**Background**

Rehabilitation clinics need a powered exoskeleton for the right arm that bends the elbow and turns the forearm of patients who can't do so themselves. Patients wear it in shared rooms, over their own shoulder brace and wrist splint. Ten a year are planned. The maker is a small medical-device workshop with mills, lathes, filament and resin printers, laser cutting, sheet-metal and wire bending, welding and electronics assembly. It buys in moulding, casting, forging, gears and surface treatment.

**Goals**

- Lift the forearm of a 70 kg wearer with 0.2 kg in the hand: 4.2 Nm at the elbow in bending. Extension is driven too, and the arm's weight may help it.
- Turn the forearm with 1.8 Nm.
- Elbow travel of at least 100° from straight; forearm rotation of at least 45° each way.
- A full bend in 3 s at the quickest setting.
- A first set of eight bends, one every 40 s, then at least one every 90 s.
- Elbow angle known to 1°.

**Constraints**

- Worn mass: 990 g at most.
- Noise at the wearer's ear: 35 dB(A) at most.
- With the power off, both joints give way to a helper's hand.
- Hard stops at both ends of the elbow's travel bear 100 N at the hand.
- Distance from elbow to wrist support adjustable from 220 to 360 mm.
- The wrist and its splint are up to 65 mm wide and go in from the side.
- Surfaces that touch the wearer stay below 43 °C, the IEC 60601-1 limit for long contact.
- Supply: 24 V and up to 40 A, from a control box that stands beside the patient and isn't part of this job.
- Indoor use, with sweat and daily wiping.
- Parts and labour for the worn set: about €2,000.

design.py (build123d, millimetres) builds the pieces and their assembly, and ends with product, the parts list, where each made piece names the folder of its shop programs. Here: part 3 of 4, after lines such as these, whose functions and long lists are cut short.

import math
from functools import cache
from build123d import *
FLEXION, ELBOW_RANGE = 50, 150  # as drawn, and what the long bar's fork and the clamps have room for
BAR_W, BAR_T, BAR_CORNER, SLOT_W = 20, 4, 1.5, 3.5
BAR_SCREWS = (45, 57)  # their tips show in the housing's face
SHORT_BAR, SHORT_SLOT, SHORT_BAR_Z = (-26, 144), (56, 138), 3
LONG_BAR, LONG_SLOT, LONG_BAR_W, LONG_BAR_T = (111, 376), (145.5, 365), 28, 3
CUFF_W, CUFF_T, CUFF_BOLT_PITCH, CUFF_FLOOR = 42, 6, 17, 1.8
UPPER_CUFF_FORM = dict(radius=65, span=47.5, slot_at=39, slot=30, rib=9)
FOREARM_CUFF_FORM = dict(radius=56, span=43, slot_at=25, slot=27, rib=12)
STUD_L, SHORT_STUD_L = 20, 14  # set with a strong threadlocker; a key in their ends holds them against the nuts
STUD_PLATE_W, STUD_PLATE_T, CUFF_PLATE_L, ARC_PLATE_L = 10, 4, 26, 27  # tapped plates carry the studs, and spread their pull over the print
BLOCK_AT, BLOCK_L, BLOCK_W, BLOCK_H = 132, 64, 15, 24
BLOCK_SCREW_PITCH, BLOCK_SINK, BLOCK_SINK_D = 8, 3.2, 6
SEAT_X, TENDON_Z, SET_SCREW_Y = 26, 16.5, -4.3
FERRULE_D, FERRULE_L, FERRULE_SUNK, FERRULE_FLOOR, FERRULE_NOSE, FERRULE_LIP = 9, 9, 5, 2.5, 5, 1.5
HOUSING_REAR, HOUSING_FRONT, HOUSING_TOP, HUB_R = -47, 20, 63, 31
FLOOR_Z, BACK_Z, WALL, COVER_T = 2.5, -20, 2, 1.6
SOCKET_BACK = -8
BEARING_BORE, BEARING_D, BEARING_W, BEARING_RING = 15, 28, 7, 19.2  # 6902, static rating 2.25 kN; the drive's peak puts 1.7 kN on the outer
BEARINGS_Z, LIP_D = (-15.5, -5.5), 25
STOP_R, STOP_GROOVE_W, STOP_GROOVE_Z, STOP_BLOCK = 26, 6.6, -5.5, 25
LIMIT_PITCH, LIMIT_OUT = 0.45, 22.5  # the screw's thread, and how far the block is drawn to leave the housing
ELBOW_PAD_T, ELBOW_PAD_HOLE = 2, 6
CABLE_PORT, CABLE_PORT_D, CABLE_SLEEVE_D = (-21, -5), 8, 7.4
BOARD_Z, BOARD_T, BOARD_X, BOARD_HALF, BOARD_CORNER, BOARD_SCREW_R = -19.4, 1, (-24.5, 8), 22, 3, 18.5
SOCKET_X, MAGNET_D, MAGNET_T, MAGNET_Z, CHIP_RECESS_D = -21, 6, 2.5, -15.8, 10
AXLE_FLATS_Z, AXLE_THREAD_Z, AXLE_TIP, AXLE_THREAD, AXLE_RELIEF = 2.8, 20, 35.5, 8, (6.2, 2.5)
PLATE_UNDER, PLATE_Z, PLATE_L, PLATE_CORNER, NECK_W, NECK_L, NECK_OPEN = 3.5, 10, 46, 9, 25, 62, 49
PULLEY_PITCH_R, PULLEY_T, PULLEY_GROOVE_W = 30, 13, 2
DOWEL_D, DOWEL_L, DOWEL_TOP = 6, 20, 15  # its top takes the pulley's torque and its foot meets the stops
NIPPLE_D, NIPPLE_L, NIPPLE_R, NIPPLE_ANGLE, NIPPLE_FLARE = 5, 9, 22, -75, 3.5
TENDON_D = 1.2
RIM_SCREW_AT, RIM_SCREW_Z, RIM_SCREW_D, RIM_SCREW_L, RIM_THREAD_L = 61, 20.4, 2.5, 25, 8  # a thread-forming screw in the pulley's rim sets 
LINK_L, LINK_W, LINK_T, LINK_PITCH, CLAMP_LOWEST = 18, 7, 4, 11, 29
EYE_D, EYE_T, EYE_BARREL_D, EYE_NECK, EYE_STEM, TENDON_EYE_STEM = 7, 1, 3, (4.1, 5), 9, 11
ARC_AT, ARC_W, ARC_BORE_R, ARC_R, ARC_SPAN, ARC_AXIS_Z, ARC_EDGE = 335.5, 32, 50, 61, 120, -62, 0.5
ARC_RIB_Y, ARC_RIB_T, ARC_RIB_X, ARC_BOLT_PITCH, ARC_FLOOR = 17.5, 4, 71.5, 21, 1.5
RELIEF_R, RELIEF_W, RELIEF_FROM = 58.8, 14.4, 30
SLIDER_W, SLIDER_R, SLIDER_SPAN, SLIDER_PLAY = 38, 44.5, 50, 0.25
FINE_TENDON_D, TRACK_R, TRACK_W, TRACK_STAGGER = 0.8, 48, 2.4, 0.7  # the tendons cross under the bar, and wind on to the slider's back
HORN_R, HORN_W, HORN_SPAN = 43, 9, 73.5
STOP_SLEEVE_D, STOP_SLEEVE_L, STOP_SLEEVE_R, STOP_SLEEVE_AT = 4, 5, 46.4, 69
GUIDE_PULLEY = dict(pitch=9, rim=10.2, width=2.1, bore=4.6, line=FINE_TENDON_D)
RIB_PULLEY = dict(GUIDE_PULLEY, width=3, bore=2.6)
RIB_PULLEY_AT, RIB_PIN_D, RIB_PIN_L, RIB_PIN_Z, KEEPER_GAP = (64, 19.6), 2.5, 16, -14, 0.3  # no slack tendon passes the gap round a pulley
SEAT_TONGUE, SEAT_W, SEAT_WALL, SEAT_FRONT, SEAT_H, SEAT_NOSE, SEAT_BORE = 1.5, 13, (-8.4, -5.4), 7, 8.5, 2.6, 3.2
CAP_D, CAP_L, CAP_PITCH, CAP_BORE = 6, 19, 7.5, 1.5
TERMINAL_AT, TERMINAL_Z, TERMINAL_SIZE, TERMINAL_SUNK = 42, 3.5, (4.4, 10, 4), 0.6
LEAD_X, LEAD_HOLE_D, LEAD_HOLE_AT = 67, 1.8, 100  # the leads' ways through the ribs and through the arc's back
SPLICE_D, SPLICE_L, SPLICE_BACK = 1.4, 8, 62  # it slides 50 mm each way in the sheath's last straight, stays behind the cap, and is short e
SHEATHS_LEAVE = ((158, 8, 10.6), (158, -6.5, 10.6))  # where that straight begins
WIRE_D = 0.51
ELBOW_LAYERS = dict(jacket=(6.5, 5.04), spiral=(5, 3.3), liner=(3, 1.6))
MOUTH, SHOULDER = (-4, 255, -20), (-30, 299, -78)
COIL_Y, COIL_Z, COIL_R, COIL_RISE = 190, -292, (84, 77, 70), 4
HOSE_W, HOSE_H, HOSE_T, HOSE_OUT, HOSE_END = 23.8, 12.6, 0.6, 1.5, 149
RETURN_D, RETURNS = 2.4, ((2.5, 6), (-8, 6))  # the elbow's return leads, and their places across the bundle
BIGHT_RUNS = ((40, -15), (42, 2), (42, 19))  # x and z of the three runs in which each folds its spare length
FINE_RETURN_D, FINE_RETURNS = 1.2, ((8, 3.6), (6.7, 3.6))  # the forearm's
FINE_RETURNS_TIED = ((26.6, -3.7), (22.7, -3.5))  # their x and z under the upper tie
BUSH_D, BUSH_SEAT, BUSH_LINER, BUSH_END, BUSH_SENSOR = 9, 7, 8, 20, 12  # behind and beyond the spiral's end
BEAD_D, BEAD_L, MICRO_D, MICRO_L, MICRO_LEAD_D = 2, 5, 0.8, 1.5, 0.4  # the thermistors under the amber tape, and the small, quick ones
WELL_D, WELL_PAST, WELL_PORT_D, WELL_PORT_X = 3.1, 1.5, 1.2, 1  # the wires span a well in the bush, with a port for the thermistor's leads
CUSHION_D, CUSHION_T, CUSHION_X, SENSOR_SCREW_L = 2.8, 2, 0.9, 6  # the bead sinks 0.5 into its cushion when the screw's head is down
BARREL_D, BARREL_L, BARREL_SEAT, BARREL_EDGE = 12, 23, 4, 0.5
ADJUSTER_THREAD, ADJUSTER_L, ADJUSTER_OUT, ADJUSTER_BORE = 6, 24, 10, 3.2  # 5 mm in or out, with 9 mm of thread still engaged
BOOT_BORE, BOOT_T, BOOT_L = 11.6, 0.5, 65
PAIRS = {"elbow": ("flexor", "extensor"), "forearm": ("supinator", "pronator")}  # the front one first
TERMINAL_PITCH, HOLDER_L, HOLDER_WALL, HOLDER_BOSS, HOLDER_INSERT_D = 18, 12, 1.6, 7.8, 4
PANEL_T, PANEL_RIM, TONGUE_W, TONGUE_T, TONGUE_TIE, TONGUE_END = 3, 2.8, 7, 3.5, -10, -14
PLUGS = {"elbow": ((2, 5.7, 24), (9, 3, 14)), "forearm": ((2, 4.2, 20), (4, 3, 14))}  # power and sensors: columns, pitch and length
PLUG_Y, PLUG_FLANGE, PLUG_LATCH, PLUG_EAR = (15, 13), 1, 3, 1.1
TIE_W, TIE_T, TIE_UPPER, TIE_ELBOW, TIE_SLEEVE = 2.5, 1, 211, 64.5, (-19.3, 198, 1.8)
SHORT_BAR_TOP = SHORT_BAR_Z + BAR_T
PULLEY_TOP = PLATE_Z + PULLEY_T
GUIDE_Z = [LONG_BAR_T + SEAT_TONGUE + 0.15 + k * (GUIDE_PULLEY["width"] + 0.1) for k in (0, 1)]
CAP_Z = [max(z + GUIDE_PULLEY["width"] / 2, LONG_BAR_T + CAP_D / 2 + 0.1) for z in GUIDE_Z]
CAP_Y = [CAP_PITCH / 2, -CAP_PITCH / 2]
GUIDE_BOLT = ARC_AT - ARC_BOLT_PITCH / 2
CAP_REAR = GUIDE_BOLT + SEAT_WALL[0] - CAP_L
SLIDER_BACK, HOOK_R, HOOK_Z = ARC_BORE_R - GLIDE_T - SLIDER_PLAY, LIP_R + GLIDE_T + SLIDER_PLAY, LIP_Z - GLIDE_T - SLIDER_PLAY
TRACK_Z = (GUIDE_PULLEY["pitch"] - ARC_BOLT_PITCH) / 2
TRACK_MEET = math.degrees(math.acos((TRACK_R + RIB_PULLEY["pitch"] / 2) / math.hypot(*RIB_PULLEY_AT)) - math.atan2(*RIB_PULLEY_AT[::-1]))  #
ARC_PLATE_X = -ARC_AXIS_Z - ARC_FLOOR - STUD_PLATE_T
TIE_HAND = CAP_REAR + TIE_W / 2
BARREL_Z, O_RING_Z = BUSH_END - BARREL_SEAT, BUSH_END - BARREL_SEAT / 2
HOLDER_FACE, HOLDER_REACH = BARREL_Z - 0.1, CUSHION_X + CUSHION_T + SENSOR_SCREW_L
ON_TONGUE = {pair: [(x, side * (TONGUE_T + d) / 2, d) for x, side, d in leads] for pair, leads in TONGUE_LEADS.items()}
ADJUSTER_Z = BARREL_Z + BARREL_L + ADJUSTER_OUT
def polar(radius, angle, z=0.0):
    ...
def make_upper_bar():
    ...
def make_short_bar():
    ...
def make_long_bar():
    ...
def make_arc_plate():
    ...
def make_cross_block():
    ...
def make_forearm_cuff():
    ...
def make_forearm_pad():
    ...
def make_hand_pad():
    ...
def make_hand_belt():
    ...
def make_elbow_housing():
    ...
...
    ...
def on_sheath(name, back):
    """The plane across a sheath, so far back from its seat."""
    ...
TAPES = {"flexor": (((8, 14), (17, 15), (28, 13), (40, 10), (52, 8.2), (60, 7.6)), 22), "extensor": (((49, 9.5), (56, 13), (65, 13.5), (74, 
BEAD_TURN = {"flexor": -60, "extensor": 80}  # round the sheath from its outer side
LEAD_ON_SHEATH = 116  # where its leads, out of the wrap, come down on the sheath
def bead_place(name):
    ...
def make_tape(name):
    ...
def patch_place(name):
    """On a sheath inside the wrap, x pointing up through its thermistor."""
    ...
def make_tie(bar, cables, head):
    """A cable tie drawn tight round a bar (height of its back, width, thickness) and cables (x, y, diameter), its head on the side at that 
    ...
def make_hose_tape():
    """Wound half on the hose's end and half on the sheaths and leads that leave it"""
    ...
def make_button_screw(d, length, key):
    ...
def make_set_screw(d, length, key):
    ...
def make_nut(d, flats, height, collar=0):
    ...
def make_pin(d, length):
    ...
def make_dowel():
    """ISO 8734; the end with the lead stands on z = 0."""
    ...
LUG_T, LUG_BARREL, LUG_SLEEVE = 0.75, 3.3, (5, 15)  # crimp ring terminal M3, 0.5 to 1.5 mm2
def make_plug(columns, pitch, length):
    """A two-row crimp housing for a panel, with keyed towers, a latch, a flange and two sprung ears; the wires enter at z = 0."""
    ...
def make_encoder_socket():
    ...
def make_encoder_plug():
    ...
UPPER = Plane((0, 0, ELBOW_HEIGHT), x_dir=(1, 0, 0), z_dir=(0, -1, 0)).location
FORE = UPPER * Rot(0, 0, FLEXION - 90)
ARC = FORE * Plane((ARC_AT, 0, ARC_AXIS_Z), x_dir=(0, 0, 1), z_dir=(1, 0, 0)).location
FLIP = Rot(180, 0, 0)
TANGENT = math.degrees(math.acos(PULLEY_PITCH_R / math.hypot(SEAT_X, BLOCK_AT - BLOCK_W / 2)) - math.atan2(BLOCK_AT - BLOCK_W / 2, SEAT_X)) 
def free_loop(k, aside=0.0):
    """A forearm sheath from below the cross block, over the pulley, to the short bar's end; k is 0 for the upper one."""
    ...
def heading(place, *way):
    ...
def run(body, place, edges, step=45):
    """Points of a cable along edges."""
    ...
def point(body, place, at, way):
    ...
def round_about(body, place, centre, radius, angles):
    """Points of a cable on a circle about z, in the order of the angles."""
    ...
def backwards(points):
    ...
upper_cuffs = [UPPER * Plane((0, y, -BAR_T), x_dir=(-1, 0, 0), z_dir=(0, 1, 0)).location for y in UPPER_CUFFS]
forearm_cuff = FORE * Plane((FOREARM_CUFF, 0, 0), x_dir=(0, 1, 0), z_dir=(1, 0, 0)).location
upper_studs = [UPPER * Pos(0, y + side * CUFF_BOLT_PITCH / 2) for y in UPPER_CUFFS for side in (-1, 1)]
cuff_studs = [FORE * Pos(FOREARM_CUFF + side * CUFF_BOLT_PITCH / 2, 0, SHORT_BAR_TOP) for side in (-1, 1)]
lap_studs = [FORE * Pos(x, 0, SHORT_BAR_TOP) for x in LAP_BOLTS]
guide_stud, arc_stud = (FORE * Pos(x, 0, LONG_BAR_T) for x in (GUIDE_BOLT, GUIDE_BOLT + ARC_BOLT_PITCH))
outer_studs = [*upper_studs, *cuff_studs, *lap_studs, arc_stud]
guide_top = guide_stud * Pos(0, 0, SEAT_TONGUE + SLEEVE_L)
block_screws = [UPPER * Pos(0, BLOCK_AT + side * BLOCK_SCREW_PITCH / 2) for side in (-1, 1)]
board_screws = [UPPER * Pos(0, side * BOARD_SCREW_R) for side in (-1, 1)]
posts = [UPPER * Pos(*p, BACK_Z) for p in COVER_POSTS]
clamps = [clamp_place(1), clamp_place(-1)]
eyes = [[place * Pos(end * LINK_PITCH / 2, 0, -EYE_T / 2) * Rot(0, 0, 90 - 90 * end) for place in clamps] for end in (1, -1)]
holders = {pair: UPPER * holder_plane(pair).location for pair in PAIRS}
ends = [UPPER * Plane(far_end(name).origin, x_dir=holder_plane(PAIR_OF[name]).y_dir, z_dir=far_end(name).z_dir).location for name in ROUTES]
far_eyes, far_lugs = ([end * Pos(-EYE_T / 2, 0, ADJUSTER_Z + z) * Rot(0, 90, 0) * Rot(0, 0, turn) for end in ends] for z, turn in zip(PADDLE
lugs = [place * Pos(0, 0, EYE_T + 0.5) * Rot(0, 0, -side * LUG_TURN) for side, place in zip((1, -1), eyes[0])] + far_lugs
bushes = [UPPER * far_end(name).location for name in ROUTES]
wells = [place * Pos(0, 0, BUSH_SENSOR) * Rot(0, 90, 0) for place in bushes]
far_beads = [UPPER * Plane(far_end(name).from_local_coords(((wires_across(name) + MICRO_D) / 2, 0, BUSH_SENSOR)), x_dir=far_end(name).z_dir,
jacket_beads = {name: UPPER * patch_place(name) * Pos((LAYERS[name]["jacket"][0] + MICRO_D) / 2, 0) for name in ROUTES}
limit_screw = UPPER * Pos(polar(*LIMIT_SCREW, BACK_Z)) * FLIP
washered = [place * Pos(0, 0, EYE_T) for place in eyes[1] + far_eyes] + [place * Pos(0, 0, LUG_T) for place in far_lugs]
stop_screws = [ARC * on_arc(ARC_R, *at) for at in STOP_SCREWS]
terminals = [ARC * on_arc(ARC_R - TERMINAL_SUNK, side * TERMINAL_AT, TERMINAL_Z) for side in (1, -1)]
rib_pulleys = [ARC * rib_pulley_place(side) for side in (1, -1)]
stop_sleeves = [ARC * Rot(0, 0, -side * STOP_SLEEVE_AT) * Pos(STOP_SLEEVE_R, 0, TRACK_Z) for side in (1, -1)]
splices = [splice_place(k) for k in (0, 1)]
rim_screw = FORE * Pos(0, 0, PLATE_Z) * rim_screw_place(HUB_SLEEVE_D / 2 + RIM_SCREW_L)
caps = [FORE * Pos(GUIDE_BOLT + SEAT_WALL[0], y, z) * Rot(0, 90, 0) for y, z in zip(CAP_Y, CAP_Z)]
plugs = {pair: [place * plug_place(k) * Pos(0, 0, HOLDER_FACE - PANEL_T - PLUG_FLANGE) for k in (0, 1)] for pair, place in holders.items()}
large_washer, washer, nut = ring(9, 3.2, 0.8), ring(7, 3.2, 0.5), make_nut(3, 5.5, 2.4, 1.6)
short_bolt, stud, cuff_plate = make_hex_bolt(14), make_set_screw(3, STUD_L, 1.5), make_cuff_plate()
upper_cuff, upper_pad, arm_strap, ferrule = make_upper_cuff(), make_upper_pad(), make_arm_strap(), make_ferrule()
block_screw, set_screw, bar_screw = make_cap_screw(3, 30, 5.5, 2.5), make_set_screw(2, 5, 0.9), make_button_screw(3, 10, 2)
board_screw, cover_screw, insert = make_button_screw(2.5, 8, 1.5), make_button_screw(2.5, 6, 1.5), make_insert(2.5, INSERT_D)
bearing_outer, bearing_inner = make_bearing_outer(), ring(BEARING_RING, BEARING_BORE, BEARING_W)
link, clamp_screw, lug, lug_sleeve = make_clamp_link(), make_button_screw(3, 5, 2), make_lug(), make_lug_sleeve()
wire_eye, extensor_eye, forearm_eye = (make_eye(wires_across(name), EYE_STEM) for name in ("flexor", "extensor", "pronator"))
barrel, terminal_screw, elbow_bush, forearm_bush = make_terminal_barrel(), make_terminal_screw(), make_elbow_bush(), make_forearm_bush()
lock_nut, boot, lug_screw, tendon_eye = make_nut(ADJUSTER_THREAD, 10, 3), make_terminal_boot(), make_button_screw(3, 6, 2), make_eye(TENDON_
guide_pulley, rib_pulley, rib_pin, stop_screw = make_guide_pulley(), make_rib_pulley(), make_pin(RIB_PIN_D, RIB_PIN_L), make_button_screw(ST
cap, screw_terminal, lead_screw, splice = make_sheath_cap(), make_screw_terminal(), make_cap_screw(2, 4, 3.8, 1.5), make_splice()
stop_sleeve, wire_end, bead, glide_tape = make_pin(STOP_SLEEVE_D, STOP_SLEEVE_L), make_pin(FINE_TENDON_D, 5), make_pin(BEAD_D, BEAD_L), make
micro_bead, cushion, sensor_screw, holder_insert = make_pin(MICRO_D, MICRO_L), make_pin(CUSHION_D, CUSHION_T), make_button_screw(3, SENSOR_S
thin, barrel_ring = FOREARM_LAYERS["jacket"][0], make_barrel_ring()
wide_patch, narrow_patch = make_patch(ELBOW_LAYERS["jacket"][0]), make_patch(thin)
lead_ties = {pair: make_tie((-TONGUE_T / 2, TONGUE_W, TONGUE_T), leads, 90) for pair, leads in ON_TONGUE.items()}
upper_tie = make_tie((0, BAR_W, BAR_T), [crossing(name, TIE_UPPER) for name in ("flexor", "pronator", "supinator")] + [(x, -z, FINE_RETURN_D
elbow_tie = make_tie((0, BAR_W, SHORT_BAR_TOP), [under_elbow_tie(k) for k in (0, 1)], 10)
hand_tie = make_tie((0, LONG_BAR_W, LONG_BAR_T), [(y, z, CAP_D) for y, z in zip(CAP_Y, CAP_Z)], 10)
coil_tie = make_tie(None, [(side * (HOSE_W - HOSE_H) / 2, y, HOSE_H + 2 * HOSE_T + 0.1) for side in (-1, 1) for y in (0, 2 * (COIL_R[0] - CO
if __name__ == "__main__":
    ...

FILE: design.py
    coil_ties = [UPPER * Plane((SHOULDER[0], COIL_Y - drop, z), x_dir=(1, 0, 0), z_dir=(0, -1, 0)).location for z, drop in ((COIL_Z - HOSE_OUT, 0), (COIL_Z + 2 * (COIL_R[0] - COIL_R[1] + COIL_R[2]) + HOSE_OUT, 2))]
    relief_tie, sleeve_tie = (make_tie(None, [(x, 0, CABLE_SLEEVE_D - 0.1) for x in (-0.05, 0.05)], head) for head in (90, 170))
    plate_back = CUFF_FLOOR + STUD_PLATE_T
    across_forearm = Plane((0, 0, 0), x_dir=(0, 1, 0), z_dir=(1, 0, 0)).location

    assembly = Compound(children=[
        *[place * upper_cuff for place in upper_cuffs],  # Upper cuff
        *[place * Pos(0, -UPPER_CUFF_FORM["radius"]) * Rot(0, 0, 90) * upper_pad for place in upper_cuffs],  # Upper pad
        *[place * arm_strap for place in upper_cuffs],  # Arm strap
        UPPER * Pos(0, 0, -BAR_T) * Rot(0, 0, 90) * make_upper_bar(),  # Upper bar-1
        *[place * Pos(0, -CUFF_FLOOR) * Rot(90, 0, 0) * Rot(0, 0, 90) * cuff_plate for place in (*upper_cuffs, forearm_cuff)],  # Cuff plate
        *[place * Pos(0, 0, STUD_L - BAR_T - plate_back) * stud for place in upper_studs],  # Stud
        *[place * Pos(0, 0, STUD_L - SHORT_BAR_TOP - plate_back) * stud for place in cuff_studs],  # Stud
        guide_stud * Pos(0, 0, STUD_L + ARC_PLATE_X + ARC_AXIS_Z - LONG_BAR_T) * stud,  # Stud
        arc_stud * Pos(0, 0, SHORT_STUD_L + ARC_PLATE_X + ARC_AXIS_Z - LONG_BAR_T) * make_set_screw(3, SHORT_STUD_L, 1.5),  # Short stud-1
        *[place * large_washer for place in outer_studs],  # Slot washer
        *[place * Pos(0, 0, -BAR_T - LONG_BAR_T - 0.8) * large_washer for place in lap_studs],  # Slot washer
        *[place * Pos(0, 0, 0.8) * nut for place in outer_studs],  # Nut
        guide_top * Pos(0, 0, 0.5) * nut,  # Nut
        *[place * Pos(0, 0, -BAR_T - 0.5) * FLIP * nut for place in block_screws],  # Nut
        guide_top * washer,  # Washer
        *[place * Pos(0, 0, -BAR_T - 0.5) * washer for place in block_screws],  # Washer
        *[UPPER * Pos(0, y, SOCKET_BACK - 0.5) * washer for y in BAR_SCREWS],  # Washer
        *[place * Pos(0, 0, -0.5) * washer for place in lugs[:2]],  # Clamp washer
        *[place * washer for place in washered],  # Clamp washer
        UPPER * Pos(0, BLOCK_AT) * make_cross_block(),  # Cross block-1
        *[place * Pos(0, 0, BLOCK_H - BLOCK_SINK) * block_screw for place in block_screws],  # Block screw
        *[UPPER * Pos(side * SEAT_X, SHEATH_SEAT_Y - FERRULE_FLOOR, TENDON_Z) * Rot(-90, 0, 0) * ferrule for side in (1, -1)],  # Ferrule
        *[UPPER * Pos(side * SEAT_X, BLOCK_AT + SET_SCREW_Y, TENDON_Z + FERRULE_NOSE / 2 + 4.95) * set_screw for side in (1, -1)],  # Set screw
        UPPER * make_elbow_housing(),  # Elbow housing-1
        *[UPPER * Pos(0, y, SOCKET_BACK - 0.5) * FLIP * bar_screw for y in BAR_SCREWS],  # Bar screw
        *[UPPER * Pos(0, 0, z) * bearing_outer for z in BEARINGS_Z],  # Bearing outer ring
        *[UPPER * Pos(0, 0, z) * bearing_inner for z in BEARINGS_Z],  # Bearing inner ring
        UPPER * Pos(0, 0, BEARINGS_Z[0] + BEARING_W) * make_outer_spacer(),  # Outer spacer-1
        UPPER * Pos(0, 0, BEARINGS_Z[0] + BEARING_W) * make_inner_spacer(),  # Inner spacer-1
        UPPER * Pos(0, 0, BEARINGS_Z[1] + BEARING_W) * make_bar_spacer(),  # Bar spacer-1
        FORE * make_axle(),  # Axle-1
        UPPER * Pos(0, 0, MAGNET_Z) * make_pin(MAGNET_D, MAGNET_T),  # Encoder magnet-1
        UPPER * Pos(0, 0, BOARD_Z + BOARD_T) * make_encoder_holder(),  # Encoder holder-1
        UPPER * Pos(0, 0, BOARD_Z) * make_encoder_board(),  # Encoder board-1
        UPPER * Pos(SOCKET_X, 0, BOARD_Z + BOARD_T) * make_encoder_socket(),  # Encoder socket-1
        UPPER * Pos(SOCKET_X, 0, BOARD_Z + BOARD_T) * make_encoder_plug(),  # Encoder plug-1
        *[place * Pos(0, 0, BOARD_Z) * FLIP * board_screw for place in board_screws],  # Board screw
        *[place * Pos(0, 0, BEARINGS_Z[0]) * FLIP * insert for place in board_screws],  # Insert
        *[place * FLIP * insert for place in posts],  # Insert
        *[place * insert for place in (*stop_screws, limit_screw)],  # Insert
        UPPER * Plane((CABLE_PORT[0], HOUSING_TOP - WALL - 2.6, CABLE_PORT[1]), x_dir=(1, 0, 0), z_dir=(0, 1, 0)).location * relief_tie,  # Relief tie-1
        UPPER * Pos(0, 0, BACK_Z) * make_housing_cover(),  # Housing cover-1
        *[place * Pos(0, 0, -COVER_T) * FLIP * cover_screw for place in posts],  # Cover screw
        UPPER * Pos(0, 0, BACK_Z - COVER_T - ELBOW_PAD_T) * make_elbow_pad(),  # Elbow pad-1
        UPPER * make_limit_block(),  # Limit block-1
        limit_screw * Pos(0, 0, COVER_T) * cover_screw,  # Limit screw-1
        FORE * make_torsion_spring(),  # Torsion spring-1
        FORE * Pos(0, 0, SHORT_BAR_Z) * make_short_bar(),  # Short bar-1
        FORE * Pos(STOP_R, 0, DOWEL_TOP - DOWEL_L) * make_dowel(),  # Stop dowel-1
        FORE * Pos(0, 0, SHORT_BAR_TOP) * make_hub_sleeve(),  # Hub sleeve-1
        FORE * make_moving_plate(),  # Moving plate-1
        FORE * Pos(0, 0, PLATE_Z) * make_elbow_pulley(),  # Elbow pulley-1
        FORE * Pos(polar(NIPPLE_R, NIPPLE_ANGLE, PLATE_Z)) * make_pin(NIPPLE_D, NIPPLE_L),  # Tendon nipple-1
        UPPER * make_tendon_keeper(),  # Tendon keeper-1
        rim_screw * make_button_screw(RIM_SCREW_D, RIM_SCREW_L, 1.5),  # Rim screw-1
        FORE * Pos(0, 0, PULLEY_TOP) * ring(16, 8.4, 1.6),  # Axle washer-1
        FORE * Pos(0, 0, PULLEY_TOP + 1.6) * make_nut(AXLE_THREAD, 13, 6.8, 2.4),  # Axle nut-1
        *[place * Pos(0, 0, -EYE_T / 2 - LINK_T) * link for place in clamps],  # Clamp link
        *[place * wire_eye for place in (eyes[0][0], far_eyes[0])],  # Wire eye
        *[place * extensor_eye for place in (eyes[0][1], far_eyes[1])],  # Extensor wire eye
        *[place * forearm_eye for place in far_eyes[2:]],  # Forearm wire eye
        *[place * tendon_eye for place in eyes[1]],  # Tendon eye
        *[place * Pos(0, 0, LUG_T) * lug_screw for place in lugs[:2]],  # Lug screw
        *[place * Pos(0, 0, 0.5) * clamp_screw for place in washered],  # Clamp screw
        *[place * lug for place in lugs[:1] + lugs[2:]],  # Lug
        *[place * lug_sleeve for place in lugs[:1] + lugs[2:]],  # Red lug sleeve
        lugs[1] * lug,  # Bare lug-1
        lugs[1] * lug_sleeve,  # Clear lug sleeve-1
        forearm_cuff * make_forearm_cuff(),  # Forearm cuff-1
        forearm_cuff * Pos(0, -FOREARM_CUFF_FORM["radius"]) * Rot(0, 0, 90) * make_forearm_pad(),  # Forearm pad-1
        *[place * Pos(0, 0, -BAR_T - LONG_BAR_T - 0.8) * FLIP * short_bolt for place in lap_studs],  # Short bolt
        FORE * make_long_bar(),  # Long bar-1
        ARC * make_hand_arc(),  # Hand arc-1
        ARC * Pos(ARC_PLATE_X, 0) * Rot(0, 90, 0) * make_arc_plate(),  # Arc plate-1
        ARC * make_hand_slider(),  # Hand slider-1
        *[place * glide_tape for place in (ARC, ARC * FLIP)],  # Glide tape
        ARC * make_hand_belt(),  # Hand belt-1
        ARC * make_hand_pad(),  # Hand pad-1
        *[place * Pos(0, 0, -STOP_SLEEVE_L / 2) * stop_sleeve for place in stop_sleeves],  # Stop sleeve
        *[place * Pos(0, 0, -SPLICE_L / 2) * splice for place in splices],  # Wire crimp
        *[place * Pos(0, 0, -RIB_PULLEY["width"] / 2) * rib_pulley for place in rib_pulleys],  # Rib pulley
        *[ARC * Pos(RIB_PULLEY_AT[0], side * RIB_PULLEY_AT[1], RIB_PIN_Z) * rib_pin for side in (1, -1)],  # Rib pin
        *[place * stop_screw for place in stop_screws],  # Stop screw
        *[place * screw_terminal for place in terminals],  # Lead terminal
        *[place * Pos(0, end * TERMINAL_SIZE[1] / 4, TERMINAL_SIZE[0] + 0.8) * lead_screw for place in terminals for end in (-1, 1)],  # Lead screw
        guide_stud * make_sheath_seat(),  # Sheath seat-1
        guide_stud * Pos(0, 0, SEAT_TONGUE) * make_pulley_sleeve(),  # Pulley sleeve-1
        *[FORE * Pos(GUIDE_BOLT, 0, z) * guide_pulley for z in GUIDE_Z],  # Guide pulley
        *[place * cap for place in caps],  # Sheath cap
        *[place * Pos(0, 0, -2) * wire_end for place in caps],  # Wire end
        UPPER * make_sheath_layer("flexor", "jacket"),  # Flexor jacket-1
        UPPER * make_sheath_layer("flexor", "spiral"),  # Flexor spiral-1
        UPPER * make_sheath_layer("flexor", "liner"),  # Flexor liner-1
        UPPER * make_wires("flexor"),  # Flexor wires-1
        UPPER * make_sheath_layer("extensor", "jacket"),  # Extensor jacket-1
        UPPER * make_sheath_layer("extensor", "spiral"),  # Extensor spiral-1
        UPPER * make_sheath_layer("extensor", "liner"),  # Extensor liner-1
        UPPER * make_wires("extensor"),  # Extensor wires-1
        UPPER * make_sheath_layer("pronator", "jacket"),  # Pronator jacket-1
        UPPER * make_sheath_layer("pronator", "spiral"),  # Pronator spiral-1
        UPPER * make_sheath_layer("pronator", "liner"),  # Pronator liner-1
        UPPER * make_wires("pronator"),  # Pronator wires-1
        UPPER * make_sheath_layer("supinator", "jacket"),  # Supinator jacket-1
        UPPER * make_sheath_layer("supinator", "spiral"),  # Supinator spiral-1
        UPPER * make_sheath_layer("supinator", "liner"),  # Supinator liner-1
        UPPER * make_wires("supinator"),  # Supinator wires-1
        *[place * elbow_bush for place in bushes[:2]],  # Elbow bush
        *[place * forearm_bush for place in bushes[2:]],  # Forearm bush
        holders["elbow"] * make_elbow_holder(),  # Elbow holder-1
        holders["forearm"] * make_forearm_holder(),  # Forearm holder-1
        *[place * Pos(0, 0, O_RING_Z) * barrel_ring for place in bushes],  # Barrel ring
        *[place * Pos(0, 0, BARREL_Z) * barrel for place in ends],  # Terminal barrel
        *[place * Pos(0, 0, ADJUSTER_Z) * terminal_screw for place in ends],  # Terminal screw
        *[place * Pos(0, 0, ADJUSTER_Z - ADJUSTER_OUT) * lock_nut for place in ends],  # Lock nut
        *[place * Pos(0, 0, BARREL_Z) * boot for place in ends],  # Terminal boot
        UPPER * make_outer_hose(),  # Outer hose-1
        UPPER * across_bundle(HOSE_END).location * make_hose_tape(),  # Hose tape-1
        UPPER * make_spiral_wrap(),  # Spiral wrap-1
        UPPER * make_tape("flexor"),  # Flexor tape-1
        UPPER * make_tape("extensor"),  # Extensor tape-1
        *[UPPER * bead_place(name) * bead for name in TAPES],  # Thermistor
        *[place * Pos(0, 0, -MICRO_L / 2) * micro_bead for place in far_beads],  # Wire thermistor
        *[place * Pos(0, 0, CUSHION_X) * cushion for place in wells],  # Sensor cushion
        *[place * Pos(0, 0, HOLDER_REACH) * holder_insert for place in wells],  # Holder insert
        *[place * Pos(0, 0, HOLDER_REACH) * sensor_screw for place in wells],  # Sensor screw
        *[place * micro_bead for place in jacket_beads.values()],  # Jacket thermistor
        *[UPPER * patch_place(name) * wide_patch for name in ("flexor", "extensor")],  # Wide tape
        *[UPPER * patch_place(name) * narrow_patch for name in ("pronator", "supinator")],  # Narrow tape
        UPPER * Plane((0, TIE_UPPER, 0), x_dir=(1, 0, 0), z_dir=(0, 1, 0)).location * upper_tie,  # Upper tie-1
        UPPER * Plane(TIE_SLEEVE, x_dir=(1, 0, 0), z_dir=(0.1, 1, 0.1)).location * sleeve_tie,  # Sleeve tie-1
        FORE * Pos(TIE_ELBOW, 0) * across_forearm * elbow_tie,  # Elbow tie-1
        FORE * Pos(TIE_HAND, 0) * across_forearm * hand_tie,  # Hand tie-1
        *[place * coil_tie for place in coil_ties],  # Coil tie
        holders["elbow"] * Pos(0, 0, TONGUE_TIE) * lead_ties["elbow"],  # Elbow lead tie-1
        holders["forearm"] * Pos(0, 0, TONGUE_TIE) * lead_ties["forearm"],  # Forearm lead tie-1
        plugs["elbow"][0] * make_plug(*PLUGS["elbow"][0]),  # Power plug-1
        plugs["elbow"][1] * make_plug(*PLUGS["elbow"][1]),  # Sensor plug-1
        plugs["forearm"][0] * make_plug(*PLUGS["forearm"][0]),  # Forearm plug-1
        plugs["forearm"][1] * make_plug(*PLUGS["forearm"][1]),  # Forearm sensor plug-1
    ])

    # Supply rails, from the control box, which stands apart and has a cable to each plug:
    #   24 V, 40 A, through a contactor, and then a fuse and a MOSFET with PWM for each actuator; one of each pair is on at a time, which is 26 A at most. Red leads go on to the four far terminals.
    #     Power plug, 1.5 mm2: pin 1 flexor, 5 wires of 1.5 m in parallel, 1.3 ohm, 18.5 A; pin 2 extensor, 3 wires, 2.2 ohm, 11 A; back from the clamps' lugs to pins 3 and 4.
    #     Forearm plug, 0.5 mm2: pins 1 and 2 pronator and supinator, 3 wires of 2.1 m, 3 ohm, 7.6 A; back by the tungsten tendon (0.2 ohm/m; a stroke warms it by 20 to 35 K),
    #     its tail, the terminal on the arc and a lead to pins 3 and 4. The returns are the common 0 V.
    #   3.3 V, 20 mA, to sensor plug pins 1 and 2: the encoder, whose data, clock and select come back on pins 3 to 5 in the same sleeve.
    #     Ten thermistors go by twin leads to analogue inputs, the elbow's by sensor plug pins 7 to 18 and the forearm's by the forearm sensor plug:
    #     one on the bare wires in each far terminal, one on each jacket inside the wrap, and one on each elbow jacket by the cross block.
    # The box reads each actuator's current and voltage. A wire's resistance falls as it shortens, which gives the forearm's angle, and shows the end of a stroke or a blocked hand.
    # Apart from its program, the contactor is opened by the latching stop button, by a watchdog, by current in a channel that is off,
    # and by comparators at 120 C on the elbow's wires, 110 C on the forearm's and 80 C on a jacket.
    # A cushion presses each wire thermistor on its wires, in thermal paste, so that it lags by 0.4 s: a flexor left on is cut off after 2.6 s, at 150 C.
    # The box paces the exercise: at 60 C on a jacket it lets the arm down and waits. That allows a first set of ten full flexions at 30 s each, or five full turns of the hand,
    # and then about one a minute; the wrap's outside stays under 40 C.
    # There is no brake and no fan. The frame and the sheaths' spirals carry no current.
    ARM, LINK, LONG, RING, HAND = "upper arm", "forearm", "long bar", "hand arc", "hand"
    clamp_bodies, splice_bodies = ("flexor clamp", "extensor clamp"), ("supinator crimp", "pronator crimp")
    block_bottom = BLOCK_AT - BLOCK_W / 2
    DOWN, UP = (0, -1, 0), (0, 1, 0)

    def cable(d, finish, *parts):
        return {"d": d, "finish": finish, "through": [p for part in parts for p in part]}

    def pin_of(pair, k, column, row):
        """Out of the back of a pair's power plug (k = 0) or sensor plug (1); row 1 is the outer one."""
        pitch = PLUGS[pair][k][1]
        return [point(ARM, plugs[pair][k], (column * pitch, row * pitch / 2, z), (0, 0, -1)) for z in (1, -2)]

    def up_the_bundle(pair, pin, on_tongue, in_hose, stop=None):
        """From a plug under the tie on the holder's tongue, beside the pair's own sheaths into the outer hose, and on to the wrap's mouth."""
        front, rear = (ROUTES[name][0] for name in PAIRS[pair])
        in_row = ((in_hose[0] - (front + rear) / 2) * TERMINAL_PITCH / (front - rear), in_hose[1] + 3)
        tongue = on(ARM, holders[pair], *[(side_of(PAIRS[pair][0]) * on_tongue[0], on_tongue[1], z, 0, 0, -1) for z in (TONGUE_TIE + TIE_W, TONGUE_END)])
        return pin_of(pair, *pin) + tongue + run(ARM, UPPER, tail(pair, in_hose, in_row)[1:] + in_bundle(*in_hose)[:stop])

    def on(body, place, *rows):
        return [point(body, place, row[:3], row[3:]) for row in rows]

    def lug_lead(body, place):
        """Through the whole of a lug's barrel, and out of its sleeve."""
        return on(body, place, (4.5, 0, LUG_BARREL / 2, 1, 0, 0), (LUG_SLEEVE[1] + 0.5, 0, LUG_BARREL / 2, 1, 0, 0))

    def side_of(name):
        """Which way a terminal lies from its holder's middle."""
        return round(far_end(name).x_dir.dot(holder_plane(PAIR_OF[name]).x_dir))

    def supply_lead(k, name):
        """Out of the boot, back beside it, and into the power plug."""
        pair, side, end = PAIR_OF[name], side_of(name), BARREL_Z + BOOT_L + 4
        back = (side * (TERMINAL_PITCH + 2), PLUG_Y[0] + 1)
        pin = (side * PLUGS[pair][0][1] / 2, PLUG_Y[0] + PLUGS[pair][0][1] / 2)
        turns = [half_turn((side * TERMINAL_PITCH / 2, (LUG_BARREL - EYE_T) / 2, end), (*back, end), 1), half_turn((*back, 8), (*pin, 8), -1)]
        return lug_lead(ARM, far_lugs[k]) + [p for turn in turns for p in run(ARM, holders[pair], [turn], 61)] + backwards(pin_of(pair, 0, side / 2, 1))

    def half_turn(start, end, way):
        start, end = Vector(start), Vector(end)
        return Edge.make_three_point_arc(start, (start + end) / 2 + (0, 0, way * (end - start).length / 2), end)

    def terminal_sensor(k, name, pole):
        """One lead of the thermistor in a far terminal, out of the port and into the sensor plug beside it."""
        pair, side = PAIR_OF[name], side_of(name)
        columns, pitch, _ = PLUGS[pair][1]
        column, port = (columns - 1) / 2, TERMINAL_PITCH / 2 + WELL_PORT_X
        way = on(ARM, holders[pair], (side * port, pole * MICRO_LEAD_D / 2 - 8.5, BUSH_SENSOR - 3, 0, 0, -1), (side * (port + column * pitch) / 2, -11 - pole / 2, BUSH_SENSOR - 6.5 - pole / 2, side * (column * pitch - port), -5, 0))
        return on(ARM, far_beads[k], *[(-pole * MICRO_LEAD_D / 2, 0, z, 0, 0, 1) for z in (MICRO_L / 2 - 0.2, BUSH_D / 2 + HOLDER_WALL)]) + way + backwards(pin_of(pair, 1, -side * column, pole))

    def jacket_sensor(name, pole):
        """One lead of the thermistor on a jacket inside the wrap."""
        pair, aside = PAIR_OF[name], pole * MICRO_LEAD_D / 2
        k = PAIRS[pair].index(name)
        on_tongue = ((1 - 2 * k) * MICRO_LEAD_D + aside, -(TONGUE_T + MICRO_LEAD_D) / 2)
        in_hose = (ROUTES[name][0] + aside, (LAYERS[name]["jacket"][0] + MICRO_D) / 2)
        return up_the_bundle(pair, (1, -side_of(name) * (1 if pair == "elbow" else 0.5), pole), on_tongue, in_hose, -3) + on(ARM, jacket_beads[name], (0, -aside, 0.2, 0, 0, 1))

    def over_tape(name, pole):
        """One lead's way down an elbow sheath, and over the tape, to the thermistor there."""
        rows, bead_at = TAPES[name]
        stations = [(LEAD_ON_SHEATH, ELBOW_LAYERS["jacket"][0], 0), (rows[-1][0] + 10, ELBOW_LAYERS["jacket"][0] - 0.9, BEAD_TURN[name])]
        stations += [(back, d, BEAD_TURN[name]) for back, d in reversed(rows) if back > bead_at + 2 * BEAD_L]
        return [point(ARM, UPPER * on_sheath(name, back).location * Rot(0, 0, turn), (d / 2 + 0.8, 0.35 * pole, 0), (0, 0, 1)) for back, d, turn in stations]

    def across_elbow(k, aside=0.0, under=0.0):
        """A forearm sheath's free loop over the pulley, and its run along the bars; k is 0 for the upper one."""
        edges = free_loop(k, aside)
        place, straight = UPPER * Pos(0, 0, -under), Vector(CAP_REAR, CAP_Y[k], CAP_Z[k]) - Vector(SHEATHS_LEAVE[k])
        loop = [point(ARM, place, edges[0] @ 1, edges[0] % 1), *[point(LINK, place, edge @ 1, edge % 1) for edge in edges[2:]]]
        return loop + on(LONG, FORE * Pos(0, aside, -under), (*SHEATHS_LEAVE[k], *straight)) + on(RING, FORE * Pos(0, aside, -under / 2), (CAP_REAR, CAP_Y[k], CAP_Z[k], *straight))

    def below_block(name):
        return [point(ARM, UPPER, route(name)[-1] @ 1, route(name)[-1] % 1)]

    def hand_tendon(k):
        """From the splice round the guide pulley and the rib's pulley, back under the bar, and on to the slider's back."""
        side, z, r = 1 - 2 * k, GUIDE_Z[k] + GUIDE_PULLEY["width"] / 2, GUIDE_PULLEY["pitch"] / 2 + 0.05
        return (on(splice_bodies[k], splices[k], (0, 0, 0, 0, 0, -1)) + on(RING, caps[k], (0, 0, -CAP_L, 0, 0, 1), (0, 0, 2, 0, 0, 1))
                + round_about(RING, FORE, (GUIDE_BOLT, 0, z), r, [side * a for a in (85, 45, 0)])
                + round_about(RING, rib_pulleys[k], (0, 0, 0), r, [side * (180 - TRACK_MEET) * n / 3 for n in range(4)])
                + round_about(RING, ARC, (0, 0, TRACK_Z + side * TRACK_STAGGER), TRACK_R + 0.05, [-side * TRACK_MEET, -side * (TRACK_MEET + 1)])[:1]
                + round_about(HAND, ARC, (0, 0, TRACK_Z), TRACK_R + 0.05, [-side * a for a in (SLIDER_SPAN + 4, SLIDER_SPAN + 5)])[:1] + on(HAND, stop_sleeves[k], (0, 0, 0, -0.25, -side, 0)))

    def tendon_tail(k):
        """Past its stop sleeve the tendon is slack: it turns back, rolls as a loop in the channel, and leaves by the arc's back for the terminal."""
        side, mid, out = 2 * k - 1, (SLIDER_BACK + RELIEF_R) / 2, ARC_R + FINE_TENDON_D
        turn = [point(HAND, ARC, polar(SLIDER_BACK, side * (HORN_SPAN + 4), TRACK_Z), polar(1, side * HORN_SPAN))]
        loop = [point(RING, ARC, polar(mid, side * 35, 0), (0, 0, 1))]
        hole = [point(RING, ARC, polar(r, side * LEAD_HOLE_AT, TERMINAL_Z), polar(1, side * LEAD_HOLE_AT)) for r in (RELIEF_R, ARC_R - 0.3)]
        return (on(HAND, stop_sleeves[k], (0, 0, 0, 0, side, 0)) + turn + round_about(HAND, ARC, (0, 0, TRACK_Z + 2), mid - 1, [side * a for a in (HORN_SPAN - 2, 45)]) + loop
                + round_about(RING, ARC, (0, 0, TERMINAL_Z), mid, [side * a for a in (45, 70, LEAD_HOLE_AT - 6)]) + hole
                + round_about(RING, ARC, (0, 0, TERMINAL_Z), out + 1.5, [side * (LEAD_HOLE_AT - 2), 0])[:1] + round_about(RING, ARC, (0, 0, TERMINAL_Z), out, [side * a for a in (88, 72, 56)])
                + on(RING, terminals[1 - k], (0, side * 6, 1.7, 0, -side, 0), (0, side * 1.2, 1.7, 0, -side, 0)))

    def through_rib(k):
        side = 2 * k - 1
        return on(RING, ARC, *[(LEAD_X, side * y, TERMINAL_Z, 0, side, 0) for y in (ARC_RIB_Y - 0.5, ARC_RIB_Y + ARC_RIB_T - 0.5)])

    def elbow_tendon(k):
        side, anchor = 1 - 2 * k, FLEXION - 90 + NIPPLE_ANGLE
        first = -TANGENT if side > 0 else TANGENT - 180
        wrap = [first + (anchor + side * 8 - first) * n / 4 for n in range(5)]
        return (on(clamp_bodies[k], eyes[1][k], *[(x, 0, EYE_T / 2, 1, 0, 0) for x in (EYE_NECK[1], TENDON_EYE_STEM)]) + round_about(ARM, UPPER, (0, 0, TENDON_Z), PULLEY_PITCH_R + 0.05, wrap)
                + on(LINK, FORE * Rot(0, 0, NIPPLE_ANGLE), (NIPPLE_R + NIPPLE_D / 2, side * TENDON_D / 2, TENDON_Z, -1, 0, 0)))

    def encoder_sleeve(aside):
        place = UPPER * Pos(aside, 0)
        return (on(ARM, place, *[(CABLE_PORT[0], HOUSING_TOP + y, CABLE_PORT[1], *UP) for y in (-8, 3)])
                + on(ARM, place, (-22.5, 84, -2.5, *UP), (-22, 122, -2, *UP), (-22, 160, -2, *UP), (-21.5, 186, 0, 0.1, 1, 0.1), (-19, 199, 2, 0.1, 1, 0.1)))

    def bight(k, low, high):
        """An elbow return's spare length: down beside the lower cuff's wing, up again, and over to the clamp's lug."""
        inner, middle, outer = (Vector((1 - 2 * k) * x, 0, z) for x, z in BIGHT_RUNS)
        turns = [(inner + (0, low), middle + (0, low), -1), (middle + (0, high), outer + (0, high), 1)]
        return [p for a, b, way in turns for p in run(clamp_bodies[k], UPPER, [Edge.make_tangent_arc(a, (0, way, 0), b)], 61)]

    return_ways = (
        on(ARM, UPPER, (14, 232, 5, 0.4, -1, 0.3), (28, 192, 9, 0.3, -1, 0.1), (36, 140, 6, 0.05, -1, -0.3)) + bight(0, 82, 85),
        on(ARM, UPPER, (-17, 236, 11, -0.6, -1, 0.5), (-33, 185, 12, -0.3, -1, -0.2), (-39, 140, -8, -0.05, -1, -0.35)) + bight(1, 98, 110),
    )
    cables = [
        # the elbow wires' free ends, from the ferrules to the clamps
        *[cable(WIRE_D, "blackened steel", on(ARM, UPPER, (side * SEAT_X + at.X, block_bottom, TENDON_Z + at.Y, *DOWN)), on(body, place, *[(x, -at.X, EYE_T / 2 + at.Y, -1, 0, 0) for x in (EYE_STEM, EYE_NECK[1])]))
          for side, name, body, place in zip((1, -1), ROUTES, clamp_bodies, eyes[0]) for at in wire_places(name)],
        *[cable(TENDON_D, "stainless steel", elbow_tendon(k)) for k in (0, 1)],
        # The forearm sheaths go on, with the same liners, from below the cross block to their caps, on whose floors the liners stop.
        # To renew a line, its far eye is cut off, and wires, splice and tendon are drawn out through the cap as one
        *[cable(thin, "white plastic", below_block(name), across_elbow(k), on(RING, caps[k], (0, 0, -2, 0, 0, 1))) for k, name in enumerate(("supinator", "pronator"))],
        *[cable(round(wires_across(name), 1), "blackened steel", below_block(name), across_elbow(k)[:-1], on(RING, splices[k], (0, 0, SPLICE_BACK - 2, 0, 0, -1)), on(splice_bodies[k], splices[k], (0, 0, 0, 0, 0, -1)))
          for k, name in enumerate(("supinator", "pronator"))],
        *[cable(FINE_TENDON_D, "blackened steel", part(k)) for part in (hand_tendon, tendon_tail) for k in (0, 1)],
        # the cut end that stands up from the upper terminal
        cable(FINE_TENDON_D, "blackened steel", on(RING, terminals[1], (0, -4, 1.7, 0, -1, 0), (0, -7.5, 4, 0, -0.6, 1), (0.5, -13, 13, 0, -0.6, 1))),
        # 24 V to the far terminals
        *[cable(2.4 if k < 2 else 1.6, "red rubber", supply_lead(k, name)) for k, name in enumerate(ROUTES)],
        # returns from the elbow clamps, of limp silicone wire; each hangs in a bight beside the lower cuff, and is 40 mm longer than the straight way to the clamp's lowest place
        *[cable(RETURN_D, "dark grey rubber", up_the_bundle("elbow", (0, side_of(name) / 2, -1), ON_TONGUE["elbow"][k], RETURNS[k]), return_ways[k], backwards(lug_lead(clamp_bodies[k], lugs[k])))
          for k, name in enumerate(PAIRS["elbow"])],
        # returns from the forearm wires run behind their sheaths, and through the ribs to the terminals
        *[cable(FINE_RETURN_D, "grey plastic", up_the_bundle("forearm", (0, side_of(name) / 2, -1), ON_TONGUE["forearm"][k], FINE_RETURNS[k]),
                on(ARM, UPPER, (FINE_RETURNS_TIED[k][0], TIE_UPPER, FINE_RETURNS_TIED[k][1], 0, -1, 0.15), ((27.2, 17.5)[k], 185, (-1.5, -2.2)[k], 0, -1, 0.15), ((26.4, 17.2)[k], 134, 4.1, -0.03, -1, 0.15)),
                across_elbow(k, (1.4, -1.4)[k], 2.1)[:-1], on(RING, FORE, (TIE_HAND - 2, (7.5, -7.5)[k], LONG_BAR_T + 1, 1, 0, 0), (GUIDE_BOLT + 2, (9, -9)[k], LONG_BAR_T + 1, 1, 0, 0)),
                through_rib(k), on(RING, terminals[1 - k], *[(0, (1 - 2 * k) * y, 1.7, 0, 2 * k - 1, 0) for y in (6, 1.2)])) for k, name in enumerate(PAIRS["forearm"])],
        # the encoder's red pair for its supply and its three signal cores, in a white sleeve along the bar
        *[cable(1.6, colour, on(ARM, UPPER * Pos(aside, 0), (SOCKET_X - 4.2 - aside, 1.4 * aside, BOARD_Z + BOARD_T + 1.5, -1, 0, 0), (-32, 12, -13, *UP), (-24, 42, -6, 0.3, 1, 0.2)), encoder_sleeve(aside),
                on(ARM, UPPER * Pos(aside, 0), (-20, 216, 5, 0.1, 1, 0.25), (-11, 235, 7.5, 0.55, 1, -0.4)), backwards(up_the_bundle("elbow", (1, 0, 1 - 2 * k), ON_TONGUE["elbow"][k + 2], (aside - 3.5, 5.5))))
          for k, (colour, aside) in enumerate((("red plastic", -0.9), ("grey plastic", 0.9)))],
        cable(CABLE_SLEEVE_D, "white plastic", encoder_sleeve(0)),
        # the thermistors' twin leads
        *[cable(0.6, "white plastic", up_the_bundle("elbow", (1, -2 * side_of(name), pole), (0.7 - 1.4 * k + 0.35 * pole, -TONGUE_T / 2 - 1), ((-0.3, -6.2)[k] + 0.35 * pole, 4.8)),
                over_tape(name, pole),
                on(ARM, UPPER * bead_place(name), (0.2, 0.35 * pole, 0, 0, 0, 1))) for k, name in enumerate(TAPES) for pole in (-1, 1)],
        *[cable(MICRO_LEAD_D, "white plastic", terminal_sensor(k, name, pole)) for k, name in enumerate(ROUTES) for pole in (-1, 1)],
        *[cable(MICRO_LEAD_D, "white plastic", jacket_sensor(name, pole)) for name in ROUTES for pole in (-1, 1)],
    ]

    def copies(name, *numbers):
        return [f"{name}-{n}" for n in numbers]

    def made(folder, material, finish, **more):
        return {"folder": folder, "material": material, "finish": finish, **more}

    def bought(name, material, finish, grams, **more):
        return {"bought": name, "material": material, "finish": finish, "grams": grams, **more}

    def thread(male, d, pitch, start, end):
        return {"male": male, "d": d, "pitch": pitch, "from": list(start), "to": list(end)}

    def put(names, way, travel):
        return {"put": [names] if isinstance(names, str) else names, "from": way, "travel": travel}

    def laid(names, how):
        return {"put": [names] if isinstance(names, str) else names, "in_place": how}

    def group(name, *steps):
        return {"group": name, "steps": list(steps)}

    OUT, IN, ABOVE, REAR = [0, -1, 0], [0, 1, 0], [0, 0, 1], [-1, 0, 0]
    DISTAL, PROXIMAL = heading(FORE, 1, 0, 0), heading(FORE, -1, 0, 0)
    ALU, HARD_ALU = "aluminium 6061-T6", "aluminium 7075-T6"
    GREY = "#8f8c82 plastic"
    FLEXOR_WIRES = "NiTi shape memory actuator wires, 5 x 0.51 mm x 1.5 m, with M3 crimp eyes, 24 V 18.5 A"
    EXTENSOR_WIRES = "NiTi shape memory actuator wires, 3 x 0.51 mm x 1.5 m, with M3 crimp eyes, 24 V 11 A"
    FOREARM_WIRES = "NiTi shape memory actuator wires, 3 x 0.51 mm x 2.1 m, with an M3 crimp eye, 24 V 7.6 A"
    HAND_TENDON = "tungsten actuator cable 0.8 mm, 19 x 19, with a swaged barrel stop 4 x 5"
    ACTUATORS = [name.title() for name in ROUTES]
    BUSHES = copies("Elbow bush", 1, 2) + copies("Forearm bush", 1, 2)
    NEAR_EYES, FAR_EYES = ["Wire eye-1", "Extensor wire eye-1"], ["Wire eye-2", "Extensor wire eye-2", *copies("Forearm wire eye", 1, 2)]
    HOLDERS, PATCHES = ["Elbow holder-1", "Forearm holder-1"], copies("Wide tape", 1, 2) + copies("Narrow tape", 1, 2)
    HOLDER_PLUGS = (["Power plug-1", "Sensor plug-1"], ["Forearm plug-1", "Forearm sensor plug-1"])
    cuff_bodies = ("lower cuff", "top cuff")
    near_lugs = (["Lug-1", "Red lug sleeve-1"], ["Bare lug-1", "Clear lug sleeve-1"])
    block_out = {"limit screw": 360 * LIMIT_OUT / LIMIT_PITCH, "limit block": LIMIT_OUT}
    actuator_pieces = {}
    for k, name in enumerate(ACTUATORS):
        size, colour = ("6.5 mm x 1.4 m", "black plastic") if k < 2 else ("3.5 mm x 2.12 m", "white plastic")
        actuator_pieces |= {
            f"{name} jacket": bought(f"Bowden sheath {size} for the {name.lower()}", "PA6", colour, 21 if k < 2 else 6.8, flexible=True),
            f"{name} spiral": bought(f"Bowden sheath {size} for the {name.lower()}", "spring steel", "zinc steel", 92 if k < 2 else 40.9, flexible=True),
            f"{name} liner": bought("PTFE tube 3 x 1.6, 1.42 m" if k < 2 else "PTFE tube 2 x 1.5, 2.13 m", "PTFE", "white plastic", 15.5 if k < 2 else 6.3, flexible=True),
            f"{name} wires": bought((FLEXOR_WIRES, EXTENSOR_WIRES, FOREARM_WIRES, FOREARM_WIRES)[k], "nitinol", "blackened steel", (10, 6, 8.4, 8.4)[k], flexible=True),
        }

    product = {
        "name": "SMA elbow exoskeleton",
        "yearly": 10,
        "pieces": {
            "Upper bar": made("upper_bar", HARD_ALU, "aluminium"),
            "Short bar": made("short_bar", HARD_ALU, "#77736a anodised aluminium"),
            "Long bar": made("long_bar", HARD_ALU, "aluminium"),
            "Cross block": made("cross_block", ALU, "aluminium"),
            "Ferrule": made("ferrule", "phenolic laminate", "brown plastic"),
            "Cuff plate": made("cuff_plate", HARD_ALU, "aluminium"),
            "Arc plate": made("arc_plate", HARD_ALU, "aluminium"),
            "Upper cuff": made("upper_cuff", "ABS", "black plastic"),
            "Forearm cuff": made("forearm_cuff", "ABS", "#e6dcb0 plastic"),
            "Upper pad": made("upper_pad", "felt", "white felt"),
            "Forearm pad": made("forearm_pad", "felt", "white felt"),
            "Hand pad": made("hand_pad", "felt", "black felt"),
            "Elbow pad": made("elbow_pad", "felt", "white felt"),
            "Elbow housing": made("elbow_housing", "resin", GREY),
            "Housing cover": made("housing_cover", "resin", GREY),
            "Limit block": made("limit_block", "resin", GREY),
            "Tendon keeper": made("tendon_keeper", "stainless steel 304", "stainless steel"),
            "Moving plate": made("moving_plate", "resin", GREY),
            "Elbow pulley": made("elbow_pulley", "resin", GREY),
            "Encoder holder": made("encoder_holder", "ABS", "black plastic"),
            "Encoder board": made("encoder_board", "FR4", "green"),
            "Axle": made("axle", HARD_ALU, "aluminium", threads=[thread(True, AXLE_THREAD, 1.25, (0, 0, AXLE_THREAD_Z + AXLE_RELIEF[1]), (0, 0, AXLE_TIP))]),
            "Inner spacer": made("inner_spacer", ALU, "aluminium"),
            "Outer spacer": made("outer_spacer", ALU, "aluminium"),
            "Bar spacer": made("bar_spacer", ALU, "aluminium"),
            "Hub sleeve": made("hub_sleeve", ALU, "aluminium"),
            "Torsion spring": made("torsion_spring", "stainless spring steel 301", "stainless steel", flexible=True),
            "Clamp link": made("clamp_link", HARD_ALU, "aluminium"),
            "Hand arc": made("hand_arc", "resin", GREY),
            "Hand slider": made("hand_slider", "resin", "#a8a69c plastic"),
            "Sheath seat": made("sheath_seat", ALU, "aluminium"),
            "Pulley sleeve": made("pulley_sleeve", "stainless steel 303", "stainless steel"),
            "Guide pulley": made("guide_pulley", "phenolic laminate", "brown plastic"),
            "Rib pulley": made("rib_pulley", "phenolic laminate", "brown plastic"),
            "Terminal barrel": made("terminal_barrel", ALU, "aluminium", threads=[thread(False, ADJUSTER_THREAD, 1, (0, 0, BARREL_SEAT), (0, 0, BARREL_L))]),
            "Terminal screw": made("terminal_screw", HARD_ALU, "tin", threads=[thread(True, ADJUSTER_THREAD, 1, (0, 0, -ADJUSTER_L), (0, 0, -ADJUSTER_RELIEF[1]))]),
            "Elbow bush": made("elbow_bush", "phenolic laminate", "brown plastic"),
            "Forearm bush": made("forearm_bush", "phenolic laminate", "brown plastic"),
            "Elbow holder": made("elbow_holder", "ABS", "black plastic"),
            "Forearm holder": made("forearm_holder", "ABS", "black plastic"),
            **actuator_pieces,
            "Wire eye": bought(FLEXOR_WIRES, "brass, nickel-plated", "nickel", 0.55),
            "Extensor wire eye": bought(EXTENSOR_WIRES, "brass, nickel-plated", "nickel", 0.55),
            "Forearm wire eye": bought(FOREARM_WIRES, "brass, nickel-plated", "nickel", 0.55),
            "Tendon eye": bought("swage eye M3 for 1.2 mm wire rope", "stainless steel 304", "stainless steel", 0.6),
            "Tendon nipple": bought("barrel nipple 5 x 9, swaged on the tendon", "brass", "brass", 1.4),
            "Wire end": bought(HAND_TENDON, "tungsten", "blackened steel", 0.03),
            "Stop sleeve": bought(HAND_TENDON, "stainless steel 304", "stainless steel", 0.5),
            "Wire crimp": bought("butt splice tube, 8 long, swaged round to 1.4", "stainless steel 304", "stainless steel", 0.05),
            "Glide tape": bought("PTFE glide tape 12 x 0.25, self-adhesive", "PTFE", "white plastic", 0.5),
            "Sheath cap": bought("nosed end cap for 3.5 mm Bowden sheath", "PA6", "#2f6fb5 plastic", 0.35),
            "Lead terminal": bought("brass screw connector 2.5 mm2", "brass", "#6b5a2e brass", 1, threads=[thread(False, 2, 0.4, (0, end * TERMINAL_SIZE[1] / 4, 1.7), (0, end * TERMINAL_SIZE[1] / 4, TERMINAL_SIZE[0])) for end in (-1, 1)]),
            "Lug": bought("crimp ring terminal M3, red, 0.5-1.5 mm2", "copper, tinned", "tin", 0.42),
            "Red lug sleeve": bought("crimp ring terminal M3, red, 0.5-1.5 mm2", "pvc", "#c4261f plastic", 0.08),
            "Bare lug": bought("crimp ring terminal M3, uninsulated, 0.5-1.5 mm2", "copper, tinned", "tin", 0.42),
            "Clear lug sleeve": bought("heat-shrink tube 4.8, clear", "polyolefin", "#b9b4a6 plastic", 0.08),
            "Terminal boot": bought("silicone sleeving 11.6 x 0.5, clear", "silicone", "clear", 1.5),
            "Outer hose": bought("open braided sleeving 20 mm x 0.9 m, polyester", "PET", "#bdb6a0 plastic", 9, flexible=True),
            "Hose tape": bought("PVC insulating tape 19 mm, wound", "pvc", "#bdb6a0 plastic", 0.7),
            "Thermistor": bought("NTC thermistor 10 k, glass bead", "glass", "black", 0.1),
            **{f"{name} thermistor": bought("NTC thermistor 10 k, glass bead 0.8 mm, to 250 C", "glass", "black", 0.003) for name in ("Wire", "Jacket")},
            "Sensor cushion": bought("silicone cord 2.8 mm, 30 Shore A, cut 2 long", "silicone", "red rubber", 0.02),
            **{f"{name} tape": bought("polyimide tape 12 mm, a patch", "polyimide", "#d08a12 plastic", 0.02) for name in ("Wide", "Narrow")},
            "Flexor tape": bought("polyimide tape 12 mm, wound", "polyimide", "#d08a12 plastic", 1.5),
            "Extensor tape": bought("polyimide tape 12 mm, wound", "polyimide", "#d08a12 plastic", 1.3),
            "Spiral wrap": bought("spiral cable wrap 25 mm x 0.22 m", "HDPE", "#bdb6a0 plastic", 14.6, flexible=True),
            **{f"{name} tie": bought("cable tie 2.5 x 160, nylon, 80 N", "pa66", "black plastic", 0.3, flexible=True) for name in ("Upper", "Elbow", "Hand", "Relief", "Sleeve", "Elbow lead", "Forearm lead")},
            "Coil tie": bought("releasable cable tie 2.5 x 160, nylon", "pa66", "black plastic", 0.4, flexible=True),
            "Arm strap": bought("hook-and-loop strap 25 x 450", "fabric", "black fabric", 5),
            "Hand belt": bought("hook-and-loop strap 20 x 300", "fabric", "black fabric", 3),
            "Power plug": bought("DC connector 24 V 23 A, 2 x 2 poles, 5.7 mm pitch, with panel ears, for 1.5 to 4 mm2", "PA6", "black plastic", 4.5),
            "Forearm plug": bought("DC connector 24 V 9 A, 2 x 2 poles, 4.2 mm pitch, with panel ears, for 0.5 to 1 mm2", "PA6", "black plastic", 2.2),
            "Sensor plug": bought("DC plug 3.3 V, supply and signals of the sensors, 2 x 9 poles, 3 mm pitch, with panel ears", "PA6", "black plastic", 3.6),
            "Forearm sensor plug": bought("DC plug 3.3 V, supply and signals of the sensors, 2 x 4 poles, 3 mm pitch, with panel ears", "PA6", "black plastic", 1.7),
            "Encoder socket": bought("JST SH socket, 5 poles, side entry", "PA6", "white plastic", 0.1),
            "Encoder plug": bought("JST SH plug, 5 poles", "PA6", "white plastic", 0.1),
            "Encoder magnet": {"bought": "MAGNET 6x2.5"},  # magnetised across its diameter
            "Barrel ring": {"bought": "ORING 7x1"},
            "Bearing outer ring": {"bought": "BEARING 6902"},
            "Bearing inner ring": {"bought": "BEARING 6902"},
            "Stud": {"bought": "ISO4026 M3x20", "finish": "zinc steel"},
            "Short stud": {"bought": "ISO4026 M3x14", "finish": "zinc steel"},
            "Short bolt": {"bought": "ISO4017 M3x14"},
            "Block screw": {"bought": "ISO4762 M3x30", "finish": "blackened steel"},
            "Lead screw": {"bought": "ISO4762 M2x4", "finish": "zinc steel"},
            "Set screw": {"bought": "ISO4026 M2x5", "finish": "blackened steel"},
            "Bar screw": {"bought": "ISO7380 M3x10", "finish": "zinc steel"},
            "Clamp screw": {"bought": "ISO7380 M3x5", "finish": "zinc steel"},
            "Lug screw": {"bought": "ISO7380 M3x6", "finish": "zinc steel"},
            "Rim screw": bought("thread-forming screw for plastics 2.5 x 25, pan head", "steel", "zinc steel", 0.8, threads=[thread(True, RIM_SCREW_D, -1.1, (0, 0, 0), (0, 0, -RIM_SCREW_L))]),
            "Stop screw": {"bought": "ISO7380 M2.5x8"},
            "Board screw": {"bought": "ISO7380 M2.5x8"},
            "Cover screw": {"bought": "ISO7380 M2.5x6"},
            "Limit screw": {"bought": "ISO7380 M2.5x6"},
            "Sensor screw": {"bought": "ISO7380 M3x6"},  # its tip, in the well, also locks the bush in the holder
            "Holder insert": {"bought": "INSERT M3x4"},
            "Insert": {"bought": "INSERT M2.5x4"},  # set in epoxy, for resin doesn't melt
            "Nut": {"bought": "ISO10511 M3"},  # 0.7 Nm, which puts 10 MPa on a print under its plate
            "Lock nut": {"bought": "ISO4035 M6"},
            "Axle nut": {"bought": "ISO7040 M8"},  # 6 Nm
            "Washer": {"bought": "ISO7089 M3"},
            "Clamp washer": {"bought": "ISO7089 M3"},
            "Axle washer": {"bought": "ISO7089 M8"},
            "Slot washer": bought("large or penny washer ISO7093 M3, 9 x 0.8, zinc steel", "steel", "zinc steel", 0.35),
            "Stop dowel": bought("hardened dowel pin 6 m6 x 20, steel, ISO 8734", "hardened steel, 60 HRC", "ground steel", 4.44),
            "Rib pin": {"bought": "ISO2338 2.5x16"},
        },
        "bodies": {
            ARM: ["Upper bar-1", "Elbow housing-1", "Cross block-1"],
            **{body: [*[f"{name}-{n}" for name in ("Upper cuff", "Upper pad", "Arm strap", "Cuff plate")], *[c for name in ("Stud", "Slot washer", "Nut") for c in copies(name, 2 * n - 1, 2 * n)]]
               for n, body in zip((1, 2), cuff_bodies)},
            LINK: ["Axle-1", "Encoder magnet-1", "Inner spacer-1", "Bar spacer-1", "Short bar-1", "Stop dowel-1", "Hub sleeve-1", "Moving plate-1", "Elbow pulley-1", "Rim screw-1", "Tendon nipple-1",
                   "Axle washer-1", "Axle nut-1", "Forearm cuff-1", "Forearm pad-1", "Cuff plate-3", "Elbow tie-1", *copies("Bearing inner ring", 1, 2), *copies("Stud", 5, 6), *copies("Short bolt", 1, 2),
                   *copies("Slot washer", 5, 6, 7, 8, 10, 11), *copies("Nut", 5, 6, 7, 8)],
            "limit block": ["Limit block-1"],
            "limit screw": ["Limit screw-1"],
            LONG: ["Long bar-1"],
            RING: ["Hand arc-1", "Arc plate-1", "Stud-7", "Short stud-1", "Slot washer-9", "Washer-1", "Nut-9", "Nut-10", "Sheath seat-1", "Pulley sleeve-1", "Hand tie-1",
                   *copies("Insert", 7, 8, 9, 10), *copies("Stop screw", 1, 2, 3, 4), *copies("Lead screw", 1, 2, 3, 4),
                   *[f"{name}-{n}" for name in ("Rib pulley", "Rib pin", "Lead terminal", "Guide pulley", "Sheath cap", "Wire end") for n in (1, 2)]],
            HAND: ["Hand slider-1", "Hand belt-1", "Hand pad-1", *copies("Glide tape", 1, 2), *copies("Stop sleeve", 1, 2)],
            **{body: [f"Clamp link-{n}", NEAR_EYES[n - 1], f"Tendon eye-{n}", *near_lugs[n - 1], *copies("Clamp washer", n, n + 2), f"Lug screw-{n}", f"Clamp screw-{n}"] for n, body in zip((1, 2), clamp_bodies)},
            **{body: [f"Wire crimp-{n}"] for n, body in zip((1, 2), splice_bodies)},
        },
